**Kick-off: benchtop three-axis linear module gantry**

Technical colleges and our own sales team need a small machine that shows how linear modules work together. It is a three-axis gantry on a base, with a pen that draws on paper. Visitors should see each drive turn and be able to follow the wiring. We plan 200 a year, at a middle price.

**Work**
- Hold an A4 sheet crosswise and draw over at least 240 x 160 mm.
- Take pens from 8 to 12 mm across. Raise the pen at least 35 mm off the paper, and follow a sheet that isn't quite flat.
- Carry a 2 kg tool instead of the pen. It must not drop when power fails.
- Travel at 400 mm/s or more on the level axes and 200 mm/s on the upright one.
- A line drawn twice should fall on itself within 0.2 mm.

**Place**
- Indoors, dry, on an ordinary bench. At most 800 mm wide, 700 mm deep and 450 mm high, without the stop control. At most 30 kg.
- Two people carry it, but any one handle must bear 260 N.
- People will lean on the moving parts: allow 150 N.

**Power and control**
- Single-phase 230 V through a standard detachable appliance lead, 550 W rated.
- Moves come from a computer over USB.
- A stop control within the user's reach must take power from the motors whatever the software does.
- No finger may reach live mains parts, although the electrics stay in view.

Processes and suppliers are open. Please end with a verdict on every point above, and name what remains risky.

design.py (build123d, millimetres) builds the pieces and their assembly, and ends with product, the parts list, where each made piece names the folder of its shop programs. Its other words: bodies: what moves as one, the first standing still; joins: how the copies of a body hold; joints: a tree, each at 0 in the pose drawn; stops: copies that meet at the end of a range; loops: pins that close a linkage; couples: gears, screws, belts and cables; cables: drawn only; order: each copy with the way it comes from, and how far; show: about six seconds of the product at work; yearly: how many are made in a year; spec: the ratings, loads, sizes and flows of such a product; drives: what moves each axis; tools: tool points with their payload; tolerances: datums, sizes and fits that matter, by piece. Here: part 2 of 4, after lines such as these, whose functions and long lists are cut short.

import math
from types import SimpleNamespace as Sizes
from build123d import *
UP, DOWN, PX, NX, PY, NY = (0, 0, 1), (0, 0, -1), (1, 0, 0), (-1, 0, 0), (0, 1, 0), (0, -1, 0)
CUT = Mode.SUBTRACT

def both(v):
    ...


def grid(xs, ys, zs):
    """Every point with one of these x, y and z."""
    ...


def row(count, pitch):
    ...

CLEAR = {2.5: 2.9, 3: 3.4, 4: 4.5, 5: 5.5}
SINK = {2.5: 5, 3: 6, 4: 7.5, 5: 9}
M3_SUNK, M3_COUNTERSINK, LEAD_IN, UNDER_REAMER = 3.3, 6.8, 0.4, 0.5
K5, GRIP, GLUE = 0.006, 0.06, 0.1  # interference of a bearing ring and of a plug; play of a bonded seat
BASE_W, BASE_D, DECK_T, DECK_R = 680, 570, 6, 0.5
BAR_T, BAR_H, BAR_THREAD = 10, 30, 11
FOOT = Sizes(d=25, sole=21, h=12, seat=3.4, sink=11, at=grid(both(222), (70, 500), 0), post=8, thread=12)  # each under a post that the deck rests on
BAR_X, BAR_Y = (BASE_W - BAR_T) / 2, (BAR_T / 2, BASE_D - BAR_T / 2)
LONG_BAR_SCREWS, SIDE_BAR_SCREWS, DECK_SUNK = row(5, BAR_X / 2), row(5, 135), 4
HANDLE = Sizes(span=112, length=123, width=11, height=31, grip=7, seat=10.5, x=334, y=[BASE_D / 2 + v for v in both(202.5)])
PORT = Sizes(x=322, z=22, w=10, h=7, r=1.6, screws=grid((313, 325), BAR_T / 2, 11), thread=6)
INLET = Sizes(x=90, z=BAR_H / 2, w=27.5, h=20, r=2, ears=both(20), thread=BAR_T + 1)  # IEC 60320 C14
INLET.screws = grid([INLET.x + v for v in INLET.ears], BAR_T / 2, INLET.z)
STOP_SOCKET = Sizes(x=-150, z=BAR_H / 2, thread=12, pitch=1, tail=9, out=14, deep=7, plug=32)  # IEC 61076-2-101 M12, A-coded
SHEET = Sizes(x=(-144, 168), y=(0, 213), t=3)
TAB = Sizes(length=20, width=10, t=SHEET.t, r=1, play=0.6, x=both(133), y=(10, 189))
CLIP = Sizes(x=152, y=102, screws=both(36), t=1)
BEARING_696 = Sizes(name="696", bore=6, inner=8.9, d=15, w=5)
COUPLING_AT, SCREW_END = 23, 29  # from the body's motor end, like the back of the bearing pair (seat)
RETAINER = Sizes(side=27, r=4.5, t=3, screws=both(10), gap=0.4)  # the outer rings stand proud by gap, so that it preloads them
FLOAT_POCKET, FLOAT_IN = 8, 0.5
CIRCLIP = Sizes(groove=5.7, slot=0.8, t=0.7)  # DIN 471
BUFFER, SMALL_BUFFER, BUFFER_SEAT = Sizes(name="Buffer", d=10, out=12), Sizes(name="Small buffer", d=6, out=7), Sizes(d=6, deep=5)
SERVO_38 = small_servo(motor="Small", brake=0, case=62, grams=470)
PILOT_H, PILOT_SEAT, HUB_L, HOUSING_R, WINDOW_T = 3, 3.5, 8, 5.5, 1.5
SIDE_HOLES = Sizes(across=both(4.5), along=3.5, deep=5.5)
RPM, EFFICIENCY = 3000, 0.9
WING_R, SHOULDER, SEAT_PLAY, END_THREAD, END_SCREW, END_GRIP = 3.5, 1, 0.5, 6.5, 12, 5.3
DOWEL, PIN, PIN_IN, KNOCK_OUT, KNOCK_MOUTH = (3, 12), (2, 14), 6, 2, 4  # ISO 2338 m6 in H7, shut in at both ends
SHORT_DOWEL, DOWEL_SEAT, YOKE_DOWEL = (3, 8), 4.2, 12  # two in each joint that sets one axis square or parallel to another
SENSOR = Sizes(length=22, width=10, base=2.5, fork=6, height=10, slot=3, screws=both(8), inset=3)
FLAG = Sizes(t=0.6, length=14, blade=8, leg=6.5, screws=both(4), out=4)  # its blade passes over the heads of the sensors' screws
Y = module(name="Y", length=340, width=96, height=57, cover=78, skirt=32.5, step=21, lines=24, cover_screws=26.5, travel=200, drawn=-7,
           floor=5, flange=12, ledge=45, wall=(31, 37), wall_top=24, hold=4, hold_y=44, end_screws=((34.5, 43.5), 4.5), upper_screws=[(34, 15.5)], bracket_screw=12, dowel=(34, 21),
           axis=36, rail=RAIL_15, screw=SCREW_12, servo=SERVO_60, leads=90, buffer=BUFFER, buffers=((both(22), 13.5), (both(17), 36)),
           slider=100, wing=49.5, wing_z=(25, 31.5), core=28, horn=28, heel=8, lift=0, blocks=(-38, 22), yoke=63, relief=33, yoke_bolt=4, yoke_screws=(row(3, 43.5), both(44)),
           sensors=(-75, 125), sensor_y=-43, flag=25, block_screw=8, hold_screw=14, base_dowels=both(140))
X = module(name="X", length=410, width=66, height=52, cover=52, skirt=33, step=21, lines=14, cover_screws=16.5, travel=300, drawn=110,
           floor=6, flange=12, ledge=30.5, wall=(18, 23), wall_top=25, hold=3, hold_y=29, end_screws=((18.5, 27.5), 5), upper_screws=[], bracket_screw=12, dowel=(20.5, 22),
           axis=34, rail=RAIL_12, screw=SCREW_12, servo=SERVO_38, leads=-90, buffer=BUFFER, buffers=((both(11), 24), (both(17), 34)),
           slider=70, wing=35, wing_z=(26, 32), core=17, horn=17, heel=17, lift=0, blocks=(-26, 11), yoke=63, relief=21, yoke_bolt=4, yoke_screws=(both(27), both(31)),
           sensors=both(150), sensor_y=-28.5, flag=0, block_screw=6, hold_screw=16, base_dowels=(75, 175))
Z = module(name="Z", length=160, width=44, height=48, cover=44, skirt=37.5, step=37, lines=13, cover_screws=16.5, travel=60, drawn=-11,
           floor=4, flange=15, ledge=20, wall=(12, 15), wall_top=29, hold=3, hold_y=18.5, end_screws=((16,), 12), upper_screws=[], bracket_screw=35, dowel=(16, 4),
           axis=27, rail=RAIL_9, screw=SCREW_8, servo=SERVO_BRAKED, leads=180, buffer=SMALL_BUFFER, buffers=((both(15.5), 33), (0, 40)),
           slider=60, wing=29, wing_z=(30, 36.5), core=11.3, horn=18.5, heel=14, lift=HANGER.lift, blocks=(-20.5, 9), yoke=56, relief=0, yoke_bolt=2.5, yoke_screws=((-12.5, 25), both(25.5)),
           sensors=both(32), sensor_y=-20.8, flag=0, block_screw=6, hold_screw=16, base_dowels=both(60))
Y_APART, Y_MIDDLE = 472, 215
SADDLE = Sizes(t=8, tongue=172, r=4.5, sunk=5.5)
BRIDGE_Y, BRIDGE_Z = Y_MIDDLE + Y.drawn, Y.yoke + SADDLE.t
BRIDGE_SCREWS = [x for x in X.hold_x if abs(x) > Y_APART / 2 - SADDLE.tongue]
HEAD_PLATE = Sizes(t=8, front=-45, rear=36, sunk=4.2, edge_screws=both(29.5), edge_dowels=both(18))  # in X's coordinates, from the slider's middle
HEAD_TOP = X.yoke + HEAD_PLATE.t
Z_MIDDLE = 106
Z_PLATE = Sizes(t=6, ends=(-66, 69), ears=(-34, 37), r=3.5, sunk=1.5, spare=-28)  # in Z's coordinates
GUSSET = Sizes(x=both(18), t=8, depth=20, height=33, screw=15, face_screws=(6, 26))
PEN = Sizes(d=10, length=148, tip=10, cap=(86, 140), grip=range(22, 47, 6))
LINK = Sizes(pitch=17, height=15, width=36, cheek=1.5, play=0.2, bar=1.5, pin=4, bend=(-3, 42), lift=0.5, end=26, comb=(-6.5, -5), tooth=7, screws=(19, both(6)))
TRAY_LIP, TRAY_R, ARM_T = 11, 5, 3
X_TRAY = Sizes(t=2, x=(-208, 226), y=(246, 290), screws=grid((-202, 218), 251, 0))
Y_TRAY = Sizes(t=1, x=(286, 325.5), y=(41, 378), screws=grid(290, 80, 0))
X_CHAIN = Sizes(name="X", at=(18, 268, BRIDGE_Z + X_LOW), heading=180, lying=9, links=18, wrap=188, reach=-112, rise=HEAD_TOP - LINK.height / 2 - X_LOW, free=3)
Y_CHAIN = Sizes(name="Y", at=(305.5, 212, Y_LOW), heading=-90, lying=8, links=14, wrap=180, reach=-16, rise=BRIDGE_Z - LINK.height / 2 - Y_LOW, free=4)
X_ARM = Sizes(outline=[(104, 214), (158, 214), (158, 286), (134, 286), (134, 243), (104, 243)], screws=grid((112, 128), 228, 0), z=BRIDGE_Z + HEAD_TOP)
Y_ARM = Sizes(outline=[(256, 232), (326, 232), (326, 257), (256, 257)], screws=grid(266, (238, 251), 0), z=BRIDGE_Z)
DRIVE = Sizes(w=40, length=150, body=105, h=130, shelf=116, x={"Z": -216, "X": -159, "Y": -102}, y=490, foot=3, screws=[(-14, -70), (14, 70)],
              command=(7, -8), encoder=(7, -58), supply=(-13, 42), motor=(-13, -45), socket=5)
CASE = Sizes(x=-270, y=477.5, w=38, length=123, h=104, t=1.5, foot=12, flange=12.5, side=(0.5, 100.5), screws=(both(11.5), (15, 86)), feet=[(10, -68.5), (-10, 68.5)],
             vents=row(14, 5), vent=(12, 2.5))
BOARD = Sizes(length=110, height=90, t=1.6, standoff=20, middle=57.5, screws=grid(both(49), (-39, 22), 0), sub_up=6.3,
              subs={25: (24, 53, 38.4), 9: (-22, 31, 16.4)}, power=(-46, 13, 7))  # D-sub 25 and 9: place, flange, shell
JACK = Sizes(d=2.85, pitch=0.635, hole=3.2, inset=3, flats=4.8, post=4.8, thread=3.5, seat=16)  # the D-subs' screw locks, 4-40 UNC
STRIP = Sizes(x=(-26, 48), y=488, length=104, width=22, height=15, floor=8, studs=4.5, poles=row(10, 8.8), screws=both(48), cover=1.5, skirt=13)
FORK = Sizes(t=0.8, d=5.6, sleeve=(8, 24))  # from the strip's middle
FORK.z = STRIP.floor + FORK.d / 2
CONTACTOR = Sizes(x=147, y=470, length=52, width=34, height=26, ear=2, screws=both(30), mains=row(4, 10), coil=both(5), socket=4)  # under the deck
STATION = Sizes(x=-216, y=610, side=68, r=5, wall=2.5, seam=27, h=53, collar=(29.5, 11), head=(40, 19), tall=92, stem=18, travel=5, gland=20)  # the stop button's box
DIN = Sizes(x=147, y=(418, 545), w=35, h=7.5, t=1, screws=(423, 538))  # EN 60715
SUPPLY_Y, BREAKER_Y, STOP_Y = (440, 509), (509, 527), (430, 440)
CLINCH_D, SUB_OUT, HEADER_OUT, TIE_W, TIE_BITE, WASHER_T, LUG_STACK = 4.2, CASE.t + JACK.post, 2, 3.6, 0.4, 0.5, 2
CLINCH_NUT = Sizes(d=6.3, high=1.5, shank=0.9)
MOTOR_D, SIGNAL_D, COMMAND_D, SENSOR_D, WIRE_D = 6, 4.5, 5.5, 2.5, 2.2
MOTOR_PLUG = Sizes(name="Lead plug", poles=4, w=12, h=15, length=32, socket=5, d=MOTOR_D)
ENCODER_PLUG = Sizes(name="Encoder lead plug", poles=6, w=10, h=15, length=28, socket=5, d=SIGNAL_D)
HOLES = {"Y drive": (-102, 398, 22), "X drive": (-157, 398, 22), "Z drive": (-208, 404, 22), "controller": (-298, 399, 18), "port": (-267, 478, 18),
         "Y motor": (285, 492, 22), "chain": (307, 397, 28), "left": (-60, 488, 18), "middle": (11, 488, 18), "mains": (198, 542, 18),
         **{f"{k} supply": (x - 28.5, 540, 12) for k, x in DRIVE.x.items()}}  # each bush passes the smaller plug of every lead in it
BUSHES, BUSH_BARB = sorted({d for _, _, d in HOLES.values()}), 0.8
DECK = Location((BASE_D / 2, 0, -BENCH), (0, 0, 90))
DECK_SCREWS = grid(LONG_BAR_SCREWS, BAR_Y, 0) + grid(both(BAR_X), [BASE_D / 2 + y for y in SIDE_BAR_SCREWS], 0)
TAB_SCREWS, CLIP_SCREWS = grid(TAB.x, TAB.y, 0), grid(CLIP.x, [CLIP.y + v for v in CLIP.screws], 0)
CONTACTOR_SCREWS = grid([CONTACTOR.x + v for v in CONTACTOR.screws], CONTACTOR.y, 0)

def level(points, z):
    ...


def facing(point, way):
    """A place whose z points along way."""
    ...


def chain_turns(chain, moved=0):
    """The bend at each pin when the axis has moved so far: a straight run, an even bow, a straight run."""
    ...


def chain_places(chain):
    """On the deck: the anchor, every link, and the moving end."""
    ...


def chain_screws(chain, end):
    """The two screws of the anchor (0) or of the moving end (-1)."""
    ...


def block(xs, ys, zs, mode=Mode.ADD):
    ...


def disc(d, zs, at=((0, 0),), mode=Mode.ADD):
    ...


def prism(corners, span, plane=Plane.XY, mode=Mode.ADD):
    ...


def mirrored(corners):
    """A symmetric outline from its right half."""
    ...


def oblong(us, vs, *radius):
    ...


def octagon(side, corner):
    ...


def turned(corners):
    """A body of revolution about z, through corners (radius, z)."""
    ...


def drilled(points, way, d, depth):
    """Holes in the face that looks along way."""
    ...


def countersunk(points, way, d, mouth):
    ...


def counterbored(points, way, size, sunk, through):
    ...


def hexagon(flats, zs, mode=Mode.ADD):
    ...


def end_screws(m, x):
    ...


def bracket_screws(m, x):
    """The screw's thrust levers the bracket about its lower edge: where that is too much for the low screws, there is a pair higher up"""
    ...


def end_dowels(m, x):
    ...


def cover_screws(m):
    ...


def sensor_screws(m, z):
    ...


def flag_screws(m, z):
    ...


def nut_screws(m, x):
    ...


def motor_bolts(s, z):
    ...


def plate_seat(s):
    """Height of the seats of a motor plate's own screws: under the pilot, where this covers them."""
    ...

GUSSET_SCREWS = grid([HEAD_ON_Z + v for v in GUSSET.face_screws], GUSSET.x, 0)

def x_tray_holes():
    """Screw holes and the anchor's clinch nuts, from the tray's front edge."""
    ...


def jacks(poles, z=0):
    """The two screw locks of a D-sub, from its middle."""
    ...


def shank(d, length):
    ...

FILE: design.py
def make_ring(d, bore, height):
    with BuildPart() as ring:
        disc(d, (0, height))
        Hole(bore / 2)
    return ring.part


def make_pin(d, length):
    with BuildPart() as pin:
        disc(d, (0, length))
        chamfer(pin.edges().filter_by(GeomType.CIRCLE), d / 10)
    return pin.part


def make_buffer():
    with BuildPart() as buffer:
        disc(BUFFER_SEAT.d - GLUE, (0, BUFFER_SEAT.deep))
        disc(BUFFER.d, (BUFFER_SEAT.deep, BUFFER_SEAT.deep + BUFFER.out))
        chamfer([buffer.edges().sort_by(Axis.Z)[k] for k in (0, -1)], 0.6)
    return buffer.part


def make_inner_ring(bearing):
    return make_ring(bearing.inner, bearing.bore, bearing.w)


def make_outer_ring(bearing):
    """With its balls and shields."""
    a, b, c, w = bearing.inner / 2 + 0.05, 0.42 * bearing.d, bearing.d / 2, bearing.w
    with BuildPart() as ring:
        turned([(a, 0.3), (b, 0.3), (b, 0), (c, 0), (c, w), (b, w), (b, w - 0.3), (a, w - 0.3)])
    return ring.part


def make_lock_nut(screw):
    """Its own set screw, reached through the window, locks it on a brass pad."""
    flats, d, high = screw.lock
    with BuildPart() as nut:
        disc(d, (0, high))
        block(both(flats / 2), both(flats / 2), (0, high), Mode.INTERSECT)
        Hole(screw.bearing.bore / 2)
        drilled([(0, flats / 2, high - 2.5)], PY, 1.5, 1.5)  # the set screw's socket
    return nut.part


def make_nut(d, flats, high):
    with BuildPart() as nut:
        turned([(d / 2, 0), (flats / 2 - 0.1, 0), (0.6 * flats, 0.17 * high), (0.6 * flats, 0.83 * high), (flats / 2 - 0.1, high), (d / 2, high)])
        hexagon(flats, (0, high), Mode.INTERSECT)
    return nut.part


def make_clinch_nut():
    with BuildPart() as nut:
        disc(CLINCH_NUT.d, (0, CLINCH_NUT.high))
        disc(CLINCH_D, (-CLINCH_NUT.shank, 0))
        disc(3, both(2), mode=CUT)
    return nut.part


def make_circlip():
    inner, lug, gap = CIRCLIP.groove / 2, 2.7, 1.5
    with BuildPart() as ring:
        with BuildSketch():
            with Locations((0, 0.26)):
                Circle(inner + 1.04)
            with Locations((0, -0.6 * inner)):
                Rectangle(6.3, inner + lug, align=(Align.CENTER, Align.MAX))
            Circle(inner + lug, mode=Mode.INTERSECT)
            Circle(inner, mode=CUT)
            Rectangle(gap, 3 * lug, align=(Align.CENTER, Align.MAX), mode=CUT)
            with Locations(*grid(both(1.95), -3.9, 0)):
                Circle(0.6, mode=CUT)
        extrude(amount=CIRCLIP.t)
    return ring.part


def make_foot():
    """A steel washer is moulded in under the screw's head"""
    f, hole = FOOT, CLEAR[5] / 2
    with BuildPart() as foot:
        turned([(hole, 0), (hole, -f.seat), (f.sink / 2, -f.seat), (f.sink / 2, -f.h), (f.sole / 2, -f.h, 1.2), (f.d / 2, 0)])
    return foot.part


def make_foot_post():
    with BuildPart() as post:
        hexagon(FOOT.post, (0, BAR_H))
        drilled([(0, 0, 0)], DOWN, 5, FOOT.thread)
        drilled([(0, 0, BAR_H)], UP, 5, FOOT.thread)
    return post.part


def make_handle():
    h = HANDLE
    a, b = h.length / 2, h.length / 2 - h.width
    with BuildPart() as handle:
        prism(mirrored([(b, h.height - h.grip, 6), (b, 0), (a, 0), (a, h.height, 13)]), both(h.width / 2), Plane.YZ)
        fillet([e for face in handle.faces().filter_by(Axis.X) for e in face.edges() if e.center().Z > 0.1], 1.2)
        counterbored(grid(0, both(h.span / 2), h.height), UP, 5, h.height - h.seat, h.height)
    return handle.part


# ---------------------------------------------------------------- bought drive parts

def rail_section(rail, play=0):
    w, n, h = rail.w / 2 + play, rail.waist / 2 + play, rail.h
    return mirrored([(w, 0), (w, 0.45 * h), (n, 0.58 * h), (n, 0.68 * h), (w, 0.8 * h), (w, 0.95 * h + play), (w - 0.05 * h, h + play)])


def make_rail(m):
    with BuildPart() as rail:
        prism(rail_section(m.rail), both(m.half - 1), Plane.YZ)
        with Locations(*grid(m.rail_screws, 0, m.rail.h)):
            CounterBoreHole(1.75, SINK[3] / 2, m.rail.sink)
    return rail.part


def block_holes(rail):
    return grid(both(rail.holes[0] / 2), both(rail.holes[1] / 2), rail.top)


def make_guide_block(rail):
    length, width = rail.block
    with BuildPart() as slide:
        block(both(rail.steel / 2), both(width / 2), (rail.gap, rail.top))
        block(both(length / 2), both(width / 2 - 0.4), (rail.gap, rail.top - 0.5))  # ball returns and wipers
        prism(rail_section(rail, 0.15), both(length / 2), Plane.YZ, CUT)
        drilled(block_holes(rail), UP, 3, rail.deep)
    return slide.part


def make_ball_screw(m):
    """Along z from the body's motor end."""
    s, journal = m.screw, (BEARING_696.bore + K5) / 2
    shoulder, far = s.seat - 2 * s.bearing.w, -m.length - FLOAT_IN
    groove = far - BEARING_696.w
    tip, neck = groove - CIRCLIP.slot - 1, COUPLING_AT - 0.3
    with BuildPart() as screw:
        turned([(0, tip), (journal - 0.3, tip), (journal, tip + 0.3), (journal, groove - CIRCLIP.slot), (CIRCLIP.groove / 2, groove - CIRCLIP.slot),
                (CIRCLIP.groove / 2, groove), (journal, groove), (journal, far), (4, far), (4, far + 1), *([(s.d / 2, far + 3)] if s.d > 8 else []), (s.d / 2, shoulder),
                (s.bearing.bore / 2, shoulder), (s.bearing.bore / 2, neck - 0.3), (s.bearing.bore / 2 - 0.3, neck), (s.end / 2, neck),
                (s.end / 2, SCREW_END - 0.3), (s.end / 2 - 0.3, SCREW_END), (0, SCREW_END)])
    return screw.part


def make_ball_nut(m):
    s = m.screw
    with BuildPart() as nut:
        with BuildSketch():
            Circle(s.flange_d / 2)
            Rectangle(*[v + (v == s.flange_d) for v in s.flats], mode=Mode.INTERSECT)
            with Locations(*m.nut_screws):
                Circle(CLEAR[s.bolt] / 2, mode=CUT)
        extrude(amount=s.flange_t)
        disc(s.nut_d - 0.02, (-s.nut_l, 0))  # g6
        chamfer(nut.edges().sort_by(Axis.Z)[0], 0.8)
        Hole(s.d / 2 + 0.2)
    return nut.part


def clamp_screws(m):
    """Seats of a coupling's two clamp screws."""
    d, length = m.servo.coupling
    return grid((d + m.servo.shaft[0]) / 4, 2, (3.4, length - 3.4))


def make_coupling(m):
    (d, length), (bolt, _) = m.servo.coupling, m.servo.clamp
    with BuildPart() as coupling:
        disc(d, (0, HUB_L))
        disc(d - 4, (HUB_L, length - HUB_L))  # the disc packs
        disc(d, (HUB_L + 1.5, length - HUB_L - 1.5))
        disc(d, (length - HUB_L, length))
        disc(m.screw.end, (0, length), mode=CUT)
        disc(m.servo.shaft[0] + 1, (SCREW_END - COUPLING_AT, length - HUB_L), mode=CUT)
        disc(m.servo.shaft[0], (length - HUB_L, length), mode=CUT)
        for zs in ((0, 6.5), (length - 6.5, length)):
            block((0, d), both(0.4), zs, CUT)
        drilled(clamp_screws(m), NY, SINK[bolt], d)
        drilled(clamp_screws(m), PY, CLEAR[bolt], 2)
        drilled(clamp_screws(m), PY, bolt, d)
    return coupling.part


def make_servo_case(s):
    """Flange, frame and end bell; the mounting face at z = 0, the leads on +y."""
    a, bell, seam, flute, lines = s.frame / 2, s.case - 14, s.case - 4.5, SINK[s.bolt] + 0.4, both(0.26 * s.frame)
    rebate = s.frame - s.circle * math.cos(math.radians(45)) + flute
    with BuildPart() as case:
        prism(octagon(s.frame, 1.5), (0, s.flange))
        with BuildSketch(Plane.XY.offset(s.flange)):
            Rectangle(s.frame, s.frame)
            with Locations(*grid(both(a), both(a), 0)):  # rebates for the bolts
                RectangleRounded(rebate, rebate, flute / 2, mode=CUT)
            with Locations(*grid(both(a), lines, 0), *grid(lines, both(a), 0)):  # grooves along the frame
                Rectangle(1, 1, mode=CUT)
        extrude(amount=bell - s.flange)
        prism(octagon(s.frame, 0.1 * s.frame), (bell, seam))
        prism(octagon(s.frame - 0.8, 0.1 * s.frame), (seam, seam + 0.4))
        prism(octagon(s.frame, 0.1 * s.frame), (seam + 0.4, s.case))
        disc(s.pilot - 0.02, (-PILOT_H, 0))  # h7
        block(both(7), (a, a + 6), (bell, s.case - 2))  # outlet of the power lead
        disc(CLEAR[s.bolt], (0, s.flange), motor_bolts(s, 0), CUT)
        disc(flute, (bell, s.case), motor_bolts(s, 0), CUT)  # the flutes run right through, for a straight key
        disc(s.frame - 5, (9, s.case - 7), mode=CUT)
        disc(s.shaft[0] + 0.1, (-PILOT_H, s.case), mode=CUT)
    return case.part


def make_servo_stator(s):
    """Laminations with twelve wound teeth, and the coil of a brake"""
    with BuildPart() as stator:
        with BuildSketch(Plane.XY.offset(10)):
            Circle(s.frame / 2 - 2.5)
            Circle(s.frame / 4 + 0.4, mode=CUT)
            with PolarLocations(0.3 * s.frame, 12):
                Rectangle(0.16 * s.frame, 1.2, mode=CUT)
        extrude(amount=s.case - s.brake - 18)
        if s.brake:
            coil = (s.case - s.brake - 8, s.case - 8)
            disc(s.frame - 5, coil)
            disc(s.frame / 2 + 0.8, coil, mode=CUT)
    return stator.part


def make_servo_rotor(s):
    d, length = s.shaft
    with BuildPart() as rotor:
        disc(d, (-length, s.case + 10))
        chamfer(rotor.edges().sort_by(Axis.Z)[0], 0.5)
        disc(s.frame / 2, (9.1, s.case - 7.1))  # magnets
        disc(24, (s.case + 9, s.case + 10))  # encoder disc
    return rotor.part


def make_servo_encoder(s):
    a, top = s.frame / 2, s.case + s.cap
    eaves, screws = top - 3.5, grid(both(a - 2.5), both(0.24 * s.frame), 0)
    with BuildPart() as cap:
        prism(octagon(s.frame, 0.12 * s.frame), (s.case, eaves))
        turned([(0, eaves), (a - 0.5, eaves), (0.7 * a, top, 6), (0, top)])  # domed lid
        prism([(a - 3, s.case + 8), (a + 6, s.case + 8), (a + 6, top - 6), (a - 3, top - 1), (a - 9, top - 1), (a - 9, eaves)], both(11), Plane.YZ)  # outlet of the encoder lead
        disc(4, (eaves - 0.5, top), screws, CUT)
        disc(3, (eaves - 0.5, eaves + 1), screws)  # the lid's screws
        disc(1.2, (eaves + 0.2, eaves + 1), screws, CUT)
        disc(SINK[s.bolt] + 0.4, (s.case, top), motor_bolts(s, 0), CUT)
        disc(28, (s.case, s.case + 12), mode=CUT)
    return cap.part


def make_sensor():
    s = SENSOR
    with BuildPart() as sensor:
        prism(oblong(both(s.length / 2), both(s.width / 2), 1.5), (0, s.base))
        block(both(s.fork / 2), both(s.width / 2), (s.base, s.height))
        chamfer(sensor.edges().filter_by(Axis.Y).group_by(Axis.Z)[-1], 1)
        block(both(s.fork), both(s.slot / 2), (s.base, s.height), CUT)
        disc(2.7, (0, s.base), grid(s.screws, s.inset, 0), CUT)
    return sensor.part


def link_sides(x0, x1):
    """The two side plates of a chain link, from pin to pin."""
    r, inside = LINK.height / 2, LINK.width / 2 - 2 * LINK.cheek - LINK.play
    with BuildSketch(Plane.XZ) as side:
        with Locations(((x0 + x1) / 2, 0)):
            SlotCenterToCenter(x1 - x0, LINK.height)
    extrude(side.sketch, LINK.width / 2, both=True)
    block((x0 - r, x1 + r), both(inside), both(r), CUT)


def link_eyes():
    """Leaves the outer cheeks, with their holes, at x = 0."""
    r, gap = LINK.height / 2, LINK.width / 2 - LINK.cheek
    drilled([(0, gap, 0)], PY, LINK.height + 3 * LINK.play, 2 * gap)
    block((-r, 4.5), both(gap), both(r), CUT)
    drilled([(0, LINK.width / 2, 0)], PY, LINK.pin + LINK.play, LINK.width)


def link_pins(x):
    """Leaves the inner cheeks, with their pins, at x."""
    r, a, deep = LINK.height / 2, LINK.width / 2, LINK.cheek + LINK.play
    for side in both(1):
        drilled([(x, side * a, 0)], (0, side, 0), LINK.height + 3 * LINK.play, deep)
        block((x - 4.5, x + r), (side * a, side * (a - deep)), both(r), CUT)
        with Locations(facing((x, side * (a - deep / 2), 0), PY)):
            Cylinder(LINK.pin / 2, deep)


def link_comb(side):
    """The teeth of an end bracket, which the cables are tied to."""
    with Locations(*grid(side * (LINK.end + LINK.tooth / 2), row(3, 12), sum(LINK.comb) / 2)):
        Box(LINK.tooth, 4, LINK.comb[1] - LINK.comb[0])


def make_chain_link():
    r = LINK.height / 2
    with BuildPart() as link:
        link_sides(0, LINK.pitch)
        for side in both(1):
            block((4.5, LINK.pitch - 2.5 - side), both(LINK.width / 2 - 2 * LINK.cheek), (side * r, side * (r - LINK.bar)))
        link_eyes()
        link_pins(LINK.pitch)
    return link.part


def make_chain_anchor():
    r, (along, across) = LINK.height / 2, LINK.screws
    with BuildPart() as anchor:
        link_sides(r - LINK.end, 0)
        block((-LINK.end, -9), both(LINK.width / 2), (-r - LINK.lift, 2.5 - r))
        link_pins(0)
        link_comb(-1)
        disc(CLEAR[3], both(2 * r), grid(-along, across, 0), CUT)
    return anchor.part


def make_chain_end():
    r, (along, across) = LINK.height / 2, LINK.screws
    with BuildPart() as end:
        link_sides(0, LINK.end - r)
        block((9, LINK.end), both(LINK.width / 2), (-r, 4.5 - r))
        link_eyes()
        link_comb(1)
        disc(3, both(r), grid(along, across, 0), CUT)
    return end.part


def make_pen():
    r = PEN.d / 2
    with BuildPart() as pen:
        turned([(0, 0), (0.4, 0), (1.2, 4), (r, 18, 20), (r, PEN.cap[0]), (r - 1, PEN.cap[0]), (r - 1, PEN.length, 3), (0, PEN.length)])
        prism([(0, PEN.cap[1] + 1), (r + 1.5, PEN.cap[1] + 1), (r + 1.5, PEN.cap[0] + 8), (r + 3.5, PEN.cap[0] + 8, 1.5), (r + 4, PEN.length - 1, 5), (0, PEN.length - 1)], both(2.2), Plane.XZ)  # pocket clip
        with Locations(*grid(0, 0, PEN.grip)):  # rings of the grip
            Torus(r + 0.2, 0.6, mode=CUT)
    return pen.part


def make_pen_sleeve():
    r = PEN.d / 2
    with BuildPart() as sleeve:
        turned([(r - 1, PEN.cap[0]), (r, PEN.cap[0]), (r - 0.3, PEN.cap[1]), (r - 1, PEN.cap[1])])
    return sleeve.part


def make_paper_clip():
    with BuildPart() as clip:
        prism([(-11, -47, 4), (12, -47, 2), (12, 47, 2), (-11, 47, 4), (-11, 18), (-14, 12), (-14, -12), (-11, -18)], (0, 2))  # wire bail with its finger loop
        prism([(-9, -45, 2), (10, -45), (10, 45), (-9, 45, 2), (-9, 17.5), (-12, 11.5), (-12, -11.5), (-9, -17.5)], (0, 2), mode=CUT)
        prism([(-8, 0), (15, 0), (15, 7, 3), (8.5, 7, 2.5), (7.5, 4.5), (-8, 3, 1.5)], both(44), Plane.XZ)  # cover, rolled round the spring
        disc(2, (6, 7), grid(12, (-1.5, 0, 1.5), 0), CUT)  # slit for the spring's leg
        disc(7, (CLIP.t, 7), grid(0, CLIP.screws, 0), CUT)
        disc(CLEAR[3], (0, CLIP.t), grid(0, CLIP.screws, 0), CUT)
    return clip.part


# ---------------------------------------------------------------- bought electrics

PLUG_NOSES = {"command": (8, 36), "encoder": (6, 12), "supply": (8, 28), "motor": (8, 33)}
PLUG_KEYS = {"supply": 6, "motor": -9}  # a rib on each power plug lets it into its own socket only, one way round
SINK_FINS = Sizes(x=4, top=34, count=7, pitch=4.5)


def drive_feet():
    """Recesses that leave a foot for each mounting screw."""
    for x, y in DRIVE.screws:
        block((x - 6, x + 6), (y - 5, y + 5), (DRIVE.foot, DRIVE.h + 5), CUT)
    disc(5.2, (0, DRIVE.foot), DRIVE.screws, CUT)


def make_drive_case():
    a, b = DRIVE.w / 2, DRIVE.length / 2
    with BuildPart() as case:
        block(both(a), both(b), (0, DRIVE.body))
        block((SINK_FINS.x - 4, a), both(b), (0, SINK_FINS.top), CUT)
        drive_feet()
        with Locations(*grid(-4, both(b), [55 + z for z in row(17, 5)]), *grid(12, -b, [68 + z for z in row(11, 5)])):  # vents
            Box(6, 3, 2, mode=CUT)
    return case.part


def make_drive_sink():
    a, b, f = DRIVE.w / 2, DRIVE.length / 2, SINK_FINS
    with BuildPart() as sink:
        block((f.x - 4, a), both(b), (0, f.top))
        with Locations(*grid(a, 0, [DRIVE.foot + 1.5 + k * f.pitch for k in range(f.count)])):
            Box(2 * (a - f.x), DRIVE.length, 3, mode=CUT)
        drive_feet()
        block((f.x - 4, f.x), (-b - 2, -b), (0, DRIVE.shelf))  # spine with the earth screws
        for zs in ((38, 56), (DRIVE.body - 12, DRIVE.shelf)):
            block((f.x - 6, f.x + 2), (-b - 2, -b), zs)
        with Locations(*[facing(p, NY) for p in grid(f.x - 2, -b - 3, (47, DRIVE.body - 6, DRIVE.body + 5))]):
            Cylinder(3, 2)
    return sink.part


def make_drive_front():
    a, b = DRIVE.w / 2, DRIVE.length / 2
    with BuildPart() as front:
        prism([(-a, DRIVE.body), (a, DRIVE.body), (a, DRIVE.h, 2), (-6, DRIVE.h, 1), (-6, DRIVE.shelf), (-a, DRIVE.shelf, 1)], both(b), Plane.XZ)
        block((-4, a - 3), (40, 63), (DRIVE.h, DRIVE.h + 2))  # display flap
        drive_feet()
        for name, (w, length) in PLUG_NOSES.items():
            x, y = getattr(DRIVE, name)
            with Locations((x, y, DRIVE.h if x > 0 else DRIVE.shelf)):
                Box(w, length, 2 * DRIVE.socket, mode=CUT)
                if name in PLUG_KEYS:
                    with Locations((-w / 2, PLUG_KEYS[name])):
                        Box(3.4, 2.4, 2 * DRIVE.socket, mode=CUT)
    return front.part


def plug_nose(name):
    block(*[both((v + GRIP) / 2) for v in PLUG_NOSES[name]], (-DRIVE.socket, 0))


def plug_hood(width, length, height, neck):
    """A connector's hood, with sloping shoulders and a round neck for the cable."""
    prism(mirrored([(length / 2, 0), (length / 2, 0.5 * height, 2), (neck / 2 + 2, height, 2)]), both(width / 2), Plane.YZ)
    turned([(0, height), (neck / 2, height), (neck / 2 - 1, height + neck), (0, height + neck)])


def make_command_plug():
    with BuildPart() as plug:
        plug_hood(18, 50, 27, 14)
        plug_nose("command")
        disc(5, (10, 25), grid(0, both(21), 0))  # jack screws
    return plug.part


def make_encoder_plug():
    with BuildPart() as plug:
        prism(mirrored([(10, 0), (10, 10), (8.5, 13), (10, 16), (10, 29, 3)]), both(6), Plane.XZ)
        plug_nose("encoder")
    return plug.part


def make_power_plug(name, poles):
    w, length = PLUG_NOSES[name]
    with BuildPart() as plug:
        prism([(-6.5, 0), (6.5, 0), (6.5, 22), (-2, 22), (-6.5, 15)], both(length / 2 + 3), Plane.XZ)
        plug_nose(name)
        with Locations((-w / 2, PLUG_KEYS[name], -DRIVE.socket / 2)):
            Box(3, 2, DRIVE.socket)
        disc(3, (18, 22), grid(2, row(poles, 6), 0), CUT)
    return plug.part


def make_sub_socket(poles):
    """Right-angle D-sub; z runs out of its flange, whose face lies at the board's edge."""
    _, flange, shell = BOARD.subs[poles]
    with BuildPart() as socket:
        block(both(BOARD.sub_up), both(flange / 2), (-10, 0))
        prism(oblong(both(4), both(shell / 2), 2), (0, 6))
        drilled(jacks(poles), UP, JACK.d, JACK.thread + 1)
    return socket.part


def make_sub_plug(poles):
    _, flange, shell = BOARD.subs[poles]
    with BuildPart() as plug:
        plug_hood(16, flange, 32, 13)
        prism(oblong(both(4.6), both(shell / 2 + 0.6), 2.6), (0.5 - SUB_OUT, 0))
        prism(oblong(both(4.05), both(shell / 2 + 0.05), 2.05), (-SUB_OUT, 0), mode=CUT)
        drilled(jacks(poles), DOWN, JACK.hole, JACK.seat)
        with Locations(*jacks(poles, JACK.seat)):
            Box(6, 7, 20, align=(Align.CENTER, Align.CENTER, Align.MIN), mode=CUT)
    return plug.part


def make_jack_post():
    """Draws a D-sub's flange up to the hood, and takes the plug's screw."""
    with BuildPart() as post:
        hexagon(JACK.flats, (0, JACK.post))
        disc(JACK.d, (-CASE.t - JACK.thread, 0))
        drilled([(0, 0, JACK.post)], UP, JACK.d, JACK.thread + 0.6)
    return post.part


def make_jack_screw():
    top = JACK.seat + 14
    with BuildPart() as screw:
        turned([*shank(JACK.d, JACK.thread), (JACK.d / 2, JACK.seat), (2.4, JACK.seat), (2.4, top), (0, top)])
        block(both(3), both(0.4), (top - 1.2, top), CUT)
    return screw.part


def make_supply_header():
    _, length, width = BOARD.power
    with BuildPart() as header:
        block(both(width / 2), both(length / 2), (-9, 0))
        block(both(width / 2 - 1), both(length / 2 - 1), (-6, 0), CUT)
    return header.part


def make_supply_plug():
    _, length, width = BOARD.power
    with BuildPart() as plug:
        block(both((width + GRIP) / 2 - 1), both((length + GRIP) / 2 - 1), (-6, HEADER_OUT))
        block((-8, 3), both(length / 2), (HEADER_OUT, 14))
        disc(2.5, (10, 14), grid(0, row(3, 3.81), 0), CUT)
        drilled(grid(-8, row(3, 3.81), 9), NX, 2.8, 2)
    return plug.part


def make_lead_plug(kind):
    """A mated pair of keyed housings in a lead, along y."""
    a, b, c, wall = kind.w / 2, kind.h / 2, kind.length / 2, kind.w / 10
    with BuildPart() as plug:
        prism(oblong(both(a), both(b), wall), (-c, c / 8), Plane.XZ)
        prism(oblong(both(a - wall), both(b - wall), wall), (c / 8, c), Plane.XZ)
        block(both(a / 3), (-c / 2, c / 4), (b - wall, b + 1.5 * wall))  # latch
        for y, way in ((-c, NY), (c, PY)):
            drilled([(0, y, 0)], way, kind.d, kind.socket)
    return plug.part


def make_terminal_strip():
    s = STRIP
    with BuildPart() as strip:
        block(both(s.width / 2), both(s.length / 2), (0, s.height))
        with Locations(*grid(0, s.poles, s.height)):
            Box(s.width, 7.4, 2 * (s.height - s.floor), mode=CUT)
        disc(3, (s.floor, s.floor + FORK.t), grid(both(s.studs), s.poles, 0))  # terminal screws
        disc(6, (s.floor + FORK.t, s.floor + 3.5), grid(both(s.studs), s.poles, 0))
        disc(CLEAR[3], (0, s.height), grid(0, s.screws, 0), CUT)
    return strip.part


def make_fork_terminal():
    """Along x from the strip's middle; its sleeve fills the slot in the cover's skirt."""
    start, end = FORK.sleeve
    with BuildPart() as fork:
        block((STRIP.studs - 3, start + 1), both(2.8), (STRIP.floor, STRIP.floor + FORK.t))
        block((0, STRIP.studs + 1.5), both(1.6), (0, STRIP.height), CUT)
        with Locations(facing(((start + end) / 2, 0, FORK.z), PX)):
            Cylinder(FORK.d / 2 - 0.1, end - start)
        drilled([(end, 0, FORK.z)], PX, 3, end - start - 0.5)
    return fork.part


def make_strip_cover():
    """Its skirts close the sides round the sleeves: a finger stays 4 from the screws, even at an empty pole."""
    s = STRIP
    with BuildPart() as cover:
        hem = s.floor - s.height - 1
        prism(mirrored([(s.skirt - s.cover, 0), (s.skirt - s.cover, hem), (s.skirt, hem), (s.skirt, s.cover, 1)]), both(s.length / 2), Plane.XZ)
        with BuildSketch(Plane.YZ):
            with Locations(*[(y, hem) for y in s.poles]):
                SlotCenterToCenter(2 * (FORK.z - s.height - hem), FORK.d + 0.2, rotation=90)
        extrude(amount=s.skirt, both=True, mode=CUT)
        disc(CLEAR[3], (0, s.cover), grid(0, s.screws, 0), CUT)
    return cover.part


def make_strip_marker():
    with BuildPart() as marker:
        block(both(4), both(STRIP.screws[1] - 4), (STRIP.cover, STRIP.cover + 0.5))
    return marker.part


def make_deck_arrow():
    """Points at a hidden part, whose name is printed on it."""
    with BuildPart() as arrow:
        prism([(-20, 0), (20, 0), (20, 8), (4, 8), (0, 12), (-4, 8), (-20, 8)], (0, 0.3))
    return arrow.part


def make_contactor():
    """Hangs by its flange; the four mains terminals lie at +y, the coil's at -y."""
    c = CONTACTOR
    with BuildPart() as contactor:
        prism(oblong(both(c.screws[1] + 4.5), both(7), 3), (-c.ear, 0))
        prism(oblong(both(c.length / 2), both(c.width / 2), 1.5), (-c.height, 0))
        disc(CLEAR[3], (-c.ear, 0), grid(c.screws, 0, 0), CUT)
        drilled(grid(c.mains, c.width / 2, -c.height / 2), PY, 4, c.socket)
        drilled(grid(c.coil, -c.width / 2, -c.height / 2), NY, 4, c.socket)
    return contactor.part


def make_stop_socket():
    s = STOP_SOCKET
    with BuildPart() as socket:
        disc(s.thread, (-s.tail, 0))
        hexagon(17, (0, 4))
        disc(15, (4, s.out))
        drilled([(0, 0, s.out)], UP, s.thread, s.deep + 1.5)
    return socket.part


def make_stop_plug():
    s = STOP_SOCKET
    with BuildPart() as plug:
        turned([*shank(s.thread, s.deep), (s.thread / 2, 0), (7.5, 0), (7.5, 9), (6.5, 9), (6.5, 20), (4, s.plug), (0, s.plug)])
        drilled([(0, 0, s.plug)], UP, SIGNAL_D, 5)
    return plug.part


def station_shell(outside, inside):
    s = STATION
    prism(oblong(both(s.side / 2), both(s.side / 2), s.r), outside)
    prism(oblong(both(s.side / 2 - s.wall), both(s.side / 2 - s.wall), s.r - s.wall), inside, mode=CUT)


def make_stop_box():
    s = STATION
    with BuildPart() as box:
        station_shell((0, s.seam), (s.wall, s.seam))
        with Locations(facing(((s.side + s.gland) / 2, 0, s.seam / 2), PX)):  # cable gland
            Cylinder(s.gland / 2, s.gland)
        drilled([(s.side / 2 + s.gland, 0, s.seam / 2)], PX, SIGNAL_D, s.gland + s.wall)
    return box.part


def make_stop_lid():
    """With the button's collar and contact blocks."""
    s = STATION
    with BuildPart() as lid:
        station_shell((s.seam, s.h), (s.seam, s.h - s.wall))
        fillet(lid.edges().group_by(Axis.Z)[-1], 2)
        disc(s.collar[0], (s.seam / 2, s.h + s.collar[1]))
        drilled([(0, 0, s.h + s.collar[1])], UP, s.stem + 0.2, s.collar[1] + s.travel)
    return lid.part


def make_stop_button():
    s = STATION
    r, brim = s.head[0] / 2, s.tall - s.head[1]
    with BuildPart() as button:
        turned([(0, s.h), (s.stem / 2, s.h), (s.stem / 2, brim), (r, brim, 1.5), (r, s.tall, 9), (0, s.tall)])
    return button.part


def din_section():
    a, t = DIN.w / 2, DIN.t
    return mirrored([(a - 4, 0), (a - 4, DIN.h - t), (a, DIN.h - t), (a, DIN.h), (a - 4 - t, DIN.h), (a - 4 - t, t)])


def din_foot(ys):
    """The slot by which a unit hooks over the rail."""
    prism(mirrored(din_section()[:4]), [-y for y in ys], Plane.XZ, CUT)


def make_din_rail():
    with BuildPart() as rail:
        prism(din_section(), [-y for y in DIN.y], Plane.XZ)
        disc(CLEAR[4], (0, DIN.t), grid(0, DIN.screws, 0), CUT)
    return rail.part


def make_power_supply():
    middle = sum(SUPPLY_Y) / 2
    with BuildPart() as supply:
        prism(mirrored([(45, 3), (45, 34, 1), (33, 34), (33, 48, 1), (22, 48), (22, 60, 1)]), [-y for y in SUPPLY_Y], Plane.XZ)
        din_foot(SUPPLY_Y)
        terminals = [middle + 14 + y for y in row(4, 6)]
        disc(4, (30, 34), grid(both(39), terminals, 0), CUT)
        with Locations(*grid(both(45), terminals, 26)):
            Box(6, 4, 5, mode=CUT)
        with Locations(*grid(both(45), [middle + y for y in row(12, 5)], 12), *grid(both(33), [middle + y for y in row(12, 5)], 41)):  # vents
            Box(2, 2, 9, mode=CUT)
    return supply.part


def make_breaker():
    middle = sum(BREAKER_Y) / 2
    with BuildPart() as breaker:
        prism(mirrored([(43, 3), (43, 48, 2), (22, 50), (22, 59, 1)]), [-y for y in BREAKER_Y], Plane.XZ)
        din_foot(BREAKER_Y)
        prism([(-4, 58), (6, 58), (0, 68, 1), (-4, 67, 1)], [-middle + v for v in both(6)], Plane.XZ)  # toggle
        disc(6, (42, 51), grid(both(33), [middle + v for v in both(4.5)], 0), CUT)
    return breaker.part


def make_rail_stop():
    with BuildPart() as stop:
        prism(mirrored([(22, 3), (22, 14, 2), (9, 14), (7, 28, 3)]), [-y for y in STOP_Y], Plane.XZ)
        block(both(10), (STOP_Y[0], STOP_Y[1] - 2), (14, 28), CUT)
        din_foot(STOP_Y)
        disc(5.5, (14, 16.5), grid(both(15), sum(STOP_Y) / 2, 0))  # its clamp screws
    return stop.part


def make_inlet():
    with BuildPart() as inlet:
        prism(mirrored([(15.5, -12, 2), (25, -3, 4), (25, 3, 4), (15.5, 12, 2)]), (0, 3))
        prism(oblong(both(INLET.w / 2 - 0.2), both(INLET.h / 2 - 0.2), INLET.r + 0.3), (-16, 0))
        prism(mirrored([(12.3, -8.3), (12.3, 3.3), (7.3, 8.3)]), (-13.5, 3), mode=CUT)
        pins = [(-7, -2), (7, -2), (0, 2)]
        with Locations(*level(pins, -6.25)):
            Box(2, 4, 15.5)
        with Locations(*level(pins, -16)):
            Box(0.8, 4.8, 16)
        disc(CLEAR[3], (0, 3), grid(INLET.ears, 0, 0), CUT)
        countersunk(grid(INLET.ears, 0, 3), UP, CLEAR[3], M3_COUNTERSINK)
    return inlet.part


def make_usb_socket():
    with BuildPart() as socket:
        prism(oblong(both(PORT.w / 2 - 0.2), both(PORT.h / 2 - 0.2), PORT.r), (-BAR_T, -1))
        block(both(7), both(5), (-BAR_T - 14, -BAR_T))
        prism(oblong((-13, 7), (-15, -4), 1), (-BAR_T - 3, -BAR_T))
        disc(CLEAR[3], (-BAR_T - 3, -BAR_T), [(x - PORT.x, z - PORT.z) for x, _, z in PORT.screws], CUT)
        block(both(3.9), both(2), (-8, 0), CUT)
        block(both(2.5), both(0.6), (-8, -2))
    return socket.part


def make_earth_lug():
    with BuildPart() as lug:
        disc(8, (0, 1))
        block((-9, 0), both(2), (0, 1))
        block((-16, -8), both(2.2), (0, 4))
        Hole(4.3 / 2)
    return lug.part


def make_toothed_washer():
    with BuildPart() as washer:
        disc(8, (0, WASHER_T))
        with PolarLocations(4, 8):
            Box(2, 1, 2, mode=CUT)
        Hole(4.3 / 2)
    return washer.part


def make_cable_bush(d):
    """Pushed up into a hole of the deck until its barb springs into the chamfer"""
    r = d / 2
    with BuildPart() as bush:
        turned([(r - 1, 0), (r - 1, -DECK_T - 1.5), (r + 2, -DECK_T - 1.5), (r + 2, -DECK_T), (r, -DECK_T), (r, -BUSH_BARB), (r + BUSH_BARB, 0)])
    return bush.part


def make_tie(us, vs, tail=0):
    """A cable tie round this room, about y."""
    with BuildPart() as tie:
        prism(oblong((us[0] - 1, us[1] + 1), (vs[0] - 1, vs[1] + 1), 1.5), both(TIE_W / 2), Plane.XZ)
        prism(oblong(us, vs, 0.5), both(TIE_W / 2), Plane.XZ, CUT)
        block((us[1] - 5, us[1]), both(2.5), (vs[1] + 1, vs[1] + 4))
        block((us[1] - 3, us[1] - 2), both(TIE_W / 2), (vs[1] + 1, vs[1] + 4 + tail))
    return tie.part


def make_chain_tie():
    return make_tie(both(LINK.width / 2 - 3.5), (LINK.comb[0], MOTOR_D / 2))


def make_plug_tie():
    return make_tie((-ENCODER_PLUG.w, MOTOR_PLUG.w), both(ENCODER_PLUG.h / 2), tail=3)


def make_bundle_tie():
    return make_tie((TIE_BITE - MOTOR_D, SIGNAL_D - TIE_BITE), both(MOTOR_D / 2 - TIE_BITE))


def make_arch_tie():
    return make_tie(both(1.5 * COMMAND_D - TIE_BITE), both(COMMAND_D / 2 - TIE_BITE), tail=22)


def make_tie_mount():
    with BuildPart() as mount:
        prism(oblong((-10, 4.5), both(4.5), 1.5), (0, 2))
        block((-9, -4), both(4.5), (2, 5.5))
        block((-8, -5), both(4.5), (2, 4), CUT)
        Hole(CLEAR[3] / 2)
    return mount.part


def make_motor_tie():
    """Straps the Z motor's two leads to its frame."""
    a = SERVO_38.frame / 2
    b, c = a - 0.16 * SERVO_38.frame, a + MOTOR_D + 0.5
    around = [(b, -a), (a, -b), (c, 3), (c, 9), (a - 2, a - 2), (3, c), (-3, c), (-b, a), (-a, b), (-a, -b), (-b, -a)]
    with BuildPart() as tie:
        with BuildSketch():
            Polygon(*around, align=None)
            offset(amount=1.2)
            with Locations((-a - 2.5, 0)):
                Rectangle(5, 6)
            Polygon(*around, align=None, mode=CUT)
        extrude(amount=TIE_W)
    return tie.part


# ---------------------------------------------------------------- where each copy goes, in order of assembly

places, bodies, order, joins, joints, stops, couples, loops, drives, fasteners = {}, {"base": []}, [], [], [], [], [], [], [], {}
STANDARDS = {"Cap": "ISO4762", "Button": "ISO7380", "Sunk": "ISO10642"}


class Frame:
    """Coordinates on one body, and the list of steps that puts pieces there."""

    def __init__(self, origin, body, steps=order):
        self.origin, self.body, self.steps = origin, body, steps

    def moved(self, by=Location(), body=None, steps=None):
        return Frame(self.origin * by, body or self.body, self.steps if steps is None else steps)

    def at(self, point):
        return [round(v, 3) for v in (self.origin * Pos(*point)).position]

    def way(self, vector):
        return [round(v, 5) for v in (self.origin * Pos(*vector)).position - self.origin.position]

    def place(self, piece, *spots):
        """Copies of a piece at these points or places; gives their names."""
        names = []
        for spot in spots or [Location()]:
            places.setdefault(piece, []).append(self.origin * (spot if isinstance(spot, Location) else Pos(*spot)))
            names.append(f"{piece}-{len(places[piece])}")
        bodies.setdefault(self.body, []).extend(names)
        return names

    def step(self, names, way=UP, travel=80):
        self.steps.append({"put": names, "from": self.way(way), "travel": travel} if self.steps else {"put": names})
        return names

    def put(self, piece, *spots, way=UP, travel=80, join=None):
        names = self.step(self.place(piece, *spots), way, travel)
        joins.extend([name, *join] for name in names if join)
        return names[0]

    def screws(self, head, d, length, points, way=UP):
        piece = f"{head} screw M{d}x{length}"
        fasteners[piece] = {"bought": f"{STANDARDS[head]} M{d}x{length}", "finish": "stainless steel"}
        self.put(piece, *[facing(p, way) for p in points], way=way, travel=length + 12)

    def dowels(self, points):
        """Short dowels in the face that the next piece is set on."""
        self.put("Short dowel", *[(x, y, z - DOWEL_SEAT) for x, y, z in points], travel=20)

    def tie(self, piece, spot, *around):
        name, = self.place(piece, spot)
        order.append({"put": [name], "in_place": "tied"})
        joins.extend([name, other, "tie"] for other in around)

    def group(self, name, aside, way=UP, travel=80):
        """Brings in what was built aside."""
        self.steps.append({"group": name, "steps": aside.steps})
        self.step([f"@{name}"], way, travel)

def fit_guide(m, frame, moving, hold_x):
    """Body, dowels, rail and blocks; gives the slider's frame."""
    frame.dowels(grid(m.base_dowels, 0, 0))
    frame.put(f"{m.name} body")
    frame.screws("Cap", m.hold, m.hold_screw, grid(hold_x, both(m.hold_y), m.hold_seat))
    for x, way in ((DOWEL[1] / 2 - m.half, NX), (m.half - DOWEL[1] / 2, PX)):
        frame.put("Dowel", *[facing(p, way) for p in end_dowels(m, x)], way=way, travel=20)
    frame.put(f"{m.name} rail", (0, 0, m.floor))
    frame.screws("Cap", 3, m.rail.screw, grid(m.rail_screws, 0, m.floor + m.rail.h - m.rail.sink))
    slider = frame.moved(Pos(m.drawn, 0), moving)
    for x in m.blocks:
        slider.put(f"{m.name} guide block", (x, 0, m.floor), way=PX, travel=m.length)
    return slider


def fit_end(m, frame, piece, turn, buffers, screws=end_screws, length=END_SCREW):
    """An end plate or motor bracket with its buffers, of which it gives one; turn is 0 at the motor's end and 180 at the other."""
    end = frame.moved(Rot(0, 0, turn) * Pos(m.half, 0))
    aside = end.moved(steps=[])
    plate = aside.put(piece)
    stop = aside.put(m.buffer.name, *[facing(p, NX) for p in grid(BUFFER_SEAT.deep, *buffers)], way=NX, travel=20, join=(plate, "glue"))
    end.group(f"{plate} with buffers", aside, PX, 50)
    end.screws("Cap", 3, length, screws(m, length - END_GRIP), PX)
    return stop


def fit_bearing(bearing, fixed, turning, z, way):
    rings = turning.place(f"Bearing {bearing.name} inner ring", (0, 0, z)) + fixed.place(f"Bearing {bearing.name} outer ring", (0, 0, z))
    return fixed.step(rings, way, 60)


def fit_drive(m, frame, slider):
    """Sensors, carriage, screw, bearings, coupling and servo of a driven module, with its joints."""
    screw, servo, spin = m.screw, m.servo, f"{m.name} screw"
    frame.put("Sensor", *grid(m.sensors, m.sensor_y, m.flange))
    frame.screws("Button", 2.5, 8, sensor_screws(m, m.flange + SENSOR.base))
    aside = slider.moved(steps=[])
    carriage = aside.put(f"{m.name} carriage")
    aside.put("Flag", (m.flag, m.sensor_y, m.wing_z[0]), way=DOWN)
    aside.screws("Button", 2.5, 6, flag_screws(m, m.wing_z[0] - FLAG.t), DOWN)
    slider.group(f"{m.name} carriage with flag", aside)
    slider.screws("Button", 3, m.block_screw, m.block_screws)

    fixed = frame.moved(facing((m.half, 0, m.axis), PX))  # z along the screw, y toward the window
    turning = fixed.moved(body=spin)
    driven = slider.moved(body="Z nut") if m is Z else slider
    shaft, nut = fixed.step(turning.place(f"{m.name} ball screw") + driven.place(f"{m.name} ball nut", facing((m.head, 0, m.axis), PX)), UP, m.length + 20)
    if m is Z:
        hanger = slider.put("Hanger screw", *[facing(p, PX) for p in nut_screws(m, m.face)], way=PX, travel=30)
    else:  # left loose until the carriage has been run up to the fixed bearings and the nut has centred itself
        slider.screws("Cap", screw.bolt, screw.bolt_l, nut_screws(m, m.head + screw.flange_t), PX)
    head_stop = fit_end(m, frame, f"{m.name} motor bracket", 0, m.buffers[1], bracket_screws, m.bracket_screw)
    for k in (2, 1):
        fit_bearing(screw.bearing, fixed, turning, screw.seat - k * screw.bearing.w, UP)
    fixed.put(f"Retainer {screw.bearing.name}", (0, 0, screw.seat))
    fixed.screws("Cap", 2.5, 10, grid(RETAINER.screws, RETAINER.screws, screw.seat + RETAINER.t))  # crosswise, to 0.3 N m
    turning.put(f"Spacer {screw.bearing.name}", (0, 0, screw.seat))
    turning.put(f"Lock nut M{screw.bearing.bore}", (0, 0, screw.seat + screw.spacer))
    far = -m.length - FLOAT_IN - BEARING_696.w
    inner, _ = fit_bearing(BEARING_696, fixed, turning, far, DOWN)
    joins.append([inner, shaft, "press"])
    turning.put("Circlip", (0, 0, far - CIRCLIP.t), way=DOWN, travel=20)
    tail_stop = fit_end(m, frame, f"{m.name} end plate", 180, m.buffers[0])

    coupling = turning.put(f"{m.name} coupling", (0, 0, COUPLING_AT), join=(shaft, "clamp"))
    fixed.put("Pin", *grid(both(m.cheek), 0, servo.housing - PIN_IN))
    fixed.put(f"{servo.name} motor plate", (0, 0, servo.housing))
    fixed.screws("Cap", 3, 12, grid(both(m.cheek), both(servo.plate_screws), servo.housing + plate_seat(servo)))
    motor = Location((0, 0, m.motor_at), (0, 0, m.leads))
    parts = [name for part in ("case", "stator", "encoder") for name in fixed.place(f"{servo.motor} servo {part}", motor)]
    *_, rotor = fixed.step(parts + turning.place(f"{servo.motor} servo rotor", motor))
    joins.append([coupling, rotor, "clamp"])
    fixed.screws("Cap", servo.bolt, servo.bolt_l, motor_bolts(servo, m.motor_at + servo.flange))
    turning.moved(Pos(0, 0, COUPLING_AT)).screws("Cap", *servo.clamp, clamp_screws(m), PY)
    window = frame.moved(Pos(m.half + m.window, 0, m.axis + servo.above))
    window.put(f"{servo.name} window")
    window.screws("Button", 2.5, 6, grid(0, both(m.cheek), WINDOW_T))

    ends = [v - m.drawn for v in both(m.travel / 2)]
    joints.append({"name": m.name, "type": "slide", "on": frame.body, "moves": driven.body, "at": slider.at((0, 0, m.axis)), "axis": frame.way(PX), "range": ends})
    joints.append({"name": spin, "type": "hinge", "on": frame.body, "moves": spin, "at": fixed.at((0, 0, screw.seat - screw.bearing.w)), "axis": frame.way(PX)})
    stops.extend([{"joint": m.name, "at": ends[0], "between": [carriage, tail_stop]}, {"joint": m.name, "at": ends[1], "between": [nut, head_stop]}])
    if m is Z:
        joints.append({"name": "pen lift", "type": "slide", "on": driven.body, "moves": slider.body, "at": slider.at((m.head, 0, m.axis)), "axis": frame.way(PX), "range": [0, m.lift],
                       "holds_by": "load"})
        stops.extend([{"joint": "pen lift", "at": 0, "between": [hanger, nut]}, {"joint": "pen lift", "at": m.lift, "between": [carriage, nut]}])
    couples.append({"follows": spin, "drive": m.name, "ratio": -360 / screw.lead, "between": [shaft, nut], "unit": True})
    rated, peak = (math.floor(t * 2000 * math.pi * EFFICIENCY / screw.lead) for t in servo.torque)
    drives.append({"joint": m.name, "by": [parts[0], rotor], "rated": rated, "peak": peak, "speed": RPM / 60 * screw.lead, "brake": m is Z})
    return fixed


def fit_cover(m, frame, way=UP):
    frame.put(f"{m.name} cover", way=way, travel=m.length + 30)
    frame.screws("Button", 3, 6, cover_screws(m))


def fit_yoke(m, slider):
    slider.dowels(level(m.wing_dowels, m.wing_z[1]))
    slider.put(f"{m.name} yoke")
    slider.dowels(level(m.yoke_dowels, m.yoke))


def fit_tie_mount(m, frame, piece, across):
    """On the sensors' side of a motor plate."""
    mount = frame.moved(facing((m.half + m.servo.housing + SIDE_HOLES.along, -m.servo.plate[0] / 2, m.axis + across), NY))
    mount.put(piece, travel=20)
    mount.screws("Button", 3, 6, [(0, 0, 2)])


def fit_chain(chain, arm, fixed, moving):
    """A cable chain from its anchor to its arm; gives the way of the cables through it."""
    spots, turns = chain_places(chain), chain_turns(chain)
    names = [fixed.put("Chain anchor", spots[0])]
    fixed.screws("Button", 3, 8, level(chain_screws(chain, 0), chain.at[2] + 2.5 - LINK.height / 2))
    frames = [fixed.moved(spot) for spot in spots[1:chain.lying + 1]]
    for k, spot in enumerate(spots[chain.lying + 1:-1]):
        link = fixed.moved(spot, f"{chain.name} chain link {k + 1}")
        joints.append({"name": f"{chain.name} chain {k + 1}", "type": "hinge", "on": frames[-1].body, "moves": link.body, "at": link.at((0, 0, 0)), "axis": link.way(NY),
                       "range": [round(v - turns[k], 2) for v in LINK.bend], "limp": True})
        frames.append(link)
    end = moving.moved(spots[-1])
    names += [frame.place("Chain link")[0] for frame in frames] + end.place("Chain end")
    joins.extend([a, b, "linked"] for a, b in zip(names[1:chain.lying + 1], names))  # hinged like the rest, but they never leave the tray
    order.extend({"put": [name], "in_place": "opened"} for name in names[1:])  # each link's cheeks spring over the pins of the one before
    loops.append({"between": [frames[-1].body, end.body], "at": end.at((0, 0, 0)), "axis": end.way(NY)})
    moving.put(f"{chain.name} chain arm", (0, 0, arm.z), way=PX if chain is X_CHAIN else PY)
    moving.screws("Button", 3, 8, level(arm.screws, arm.z + ARM_T))
    moving.screws("Button", 3, 6, level(chain_screws(chain, -1), arm.z + ARM_T))
    combs = [fixed.moved(spots[0] * Pos(-LINK.end - LINK.tooth / 2, 0)), end.moved(Pos(LINK.end + LINK.tooth / 2, 0))]
    for comb, bracket in zip(combs, (names[0], names[-1])):
        comb.tie("Chain tie", Rot(0, 0, 90), bracket)
    return [combs[0], *[frame.moved(Pos(LINK.pitch / 2, 0)) for frame in frames], combs[1]]


def fit_lug(frame):
    """An earth lug between two toothed washers, of which the first bites through the anodising; gives the place of its barrel."""
    for piece, z in (("Toothed washer", 0), ("Earth lug", WASHER_T), ("Toothed washer", LUG_STACK - WASHER_T)):
        frame.put(piece, (0, 0, z))
    return frame.moved(Pos(-16, 0, WASHER_T + 2))


# Cap screws are A4-80. Every screw that clamps metal on the modules and the gantry is set with medium thread-locker

# The base
base = Frame(DECK, "base")
bars = base.moved(Pos(0, 0, -DECK_T - BAR_H))
deck = base.put("Deck")
bars.put("Front bar", (0, BAR_Y[0], 0), way=DOWN)
bars.put("Rear bar", (0, BAR_Y[1], 0), way=DOWN)
bars.put("Side bar", *[Location((x, BASE_D / 2, 0), (0, 0, 90)) for x in both(BAR_X)], way=DOWN)
base.screws("Cap", 4, 12, level(DECK_SCREWS, -DECK_SUNK))
for size in BUSHES:
    base.put(f"Cable bush {size}", *[(x, y, 0) for x, y, d in HOLES.values() if d == size], way=DOWN, join=(deck, "snap"))
bars.put("Mains inlet", facing((INLET.x, BASE_D, INLET.z), PY), way=PY)
bars.screws("Sunk", 3, 8, [(x, BASE_D + 3, z) for x, _, z in INLET.screws], PY)
stop_socket = bars.moved(facing((STOP_SOCKET.x, BASE_D, STOP_SOCKET.z), PY))
stop_socket.put("Stop socket", travel=30)
contactor = base.moved(Pos(CONTACTOR.x, CONTACTOR.y, -DECK_T))
contactor.put("Contactor", way=DOWN)
base.screws("Button", 3, 6, level(CONTACTOR_SCREWS, -DECK_T - CONTACTOR.ear), DOWN)
bars.put("USB socket", facing((PORT.x, 0, PORT.z), NY), way=PY)
bars.screws("Button", 3, 8, [(x, BAR_T + 3, z) for x, _, z in PORT.screws], PY)

# The clipboard
base.put("Drawing plate")
base.put("Tab", *TAB_SCREWS)
base.screws("Sunk", 3, 8, level(TAB_SCREWS, TAB.t))
base.put("Paper clip", (CLIP.x, CLIP.y, SHEET.t))
base.screws("Button", 3, 10, level(CLIP_SCREWS, SHEET.t + CLIP.t))

# The two Y modules
for side in (1, -1):
    frame = base.moved(Location((side * Y_APART / 2, Y_MIDDLE, 0), (0, 0, 90)))
    slider = fit_guide(Y, frame, "bridge", Y.hold_x)
    if side == 1:
        fit_drive(Y, frame, slider)
    else:
        slider.put("Y carriage")
        slider.screws("Button", 3, Y.block_screw, Y.block_screws)
        for turn in (0, 180):
            fit_end(Y, frame, "Y end plate", turn, Y.buffers[0])
    fit_cover(Y, frame)
    fit_yoke(Y, slider)
    slider.put("Right saddle" if side == 1 else "Left saddle", Location((0, 0, Y.yoke), (0, 0, -90)))
    slider.screws("Cap", Y.yoke_bolt, 40, grid(*Y.yoke_screws, BRIDGE_Z - SADDLE.sunk))

# The bridge and the cable chains. The X body is dowelled to the right saddle only: its screws in the left one are tightened after a run from end to end
bridge, head = base.moved(body="bridge"), base.moved(body="head")
x_frame = bridge.moved(Pos(0, BRIDGE_Y, BRIDGE_Z))
x_slider = fit_guide(X, x_frame, "head", BRIDGE_SCREWS)
fit_drive(X, x_frame, x_slider)
fit_tie_mount(X, x_frame, "Tie mount", SIDE_HOLES.across[0])
fit_cover(X, x_frame)
fit_yoke(X, x_slider)
x_slider.put("Head plate", (0, 0, X.yoke))
x_slider.screws("Cap", X.yoke_bolt, 40, grid(*X.yoke_screws, HEAD_TOP - HEAD_PLATE.sunk))
base.put("Y tray", Location((Y_TRAY.x[0], 0, 0), (0, 0, -90)), way=PX)
base.screws("Button", 3, 6, level(Y_TRAY.screws, Y_TRAY.t))
y_chain = fit_chain(Y_CHAIN, Y_ARM, base, bridge)
x_tray = bridge.moved(Pos(0, X_TRAY.y[0], BRIDGE_Z), steps=[])
tray_sheet = x_tray.put("X tray")
x_tray.put("Hardened clinch nut", *[facing(p, DOWN) for p in level(x_tray_holes()[1], 0)], way=DOWN, join=(tray_sheet, "press"))  # clinched
bridge.group("X tray with nuts", x_tray, PY)
bridge.screws("Button", 3, 6, level(X_TRAY.screws, BRIDGE_Z + X_TRAY.t))
x_chain = fit_chain(X_CHAIN, X_ARM, bridge, head)

# The Z unit, built aside on its plate
Z_BACK = BRIDGE_Y + HEAD_PLATE.front - Z_PLATE.t
z_frame = head.moved(Plane((X.drawn, Z_BACK, Z_MIDDLE), x_dir=UP, z_dir=NY).location, steps=[])
z_frame.put("Z plate")
x_slider.moved(steps=z_frame.steps).put("Gusset", *grid(GUSSET.x, HEAD_PLATE.front, HEAD_TOP), way=PY)
z_frame.screws("Cap", 3, 8, level(GUSSET_SCREWS, -M3_SUNK))
z_slider = fit_guide(Z, z_frame, "pen slide", Z.hold_x)
z_drive = fit_drive(Z, z_frame, z_slider)
fit_tie_mount(Z, z_frame, "White tie mount", SIDE_HOLES.across[1])
fit_cover(Z, z_frame)
z_slider.put("Z yoke")
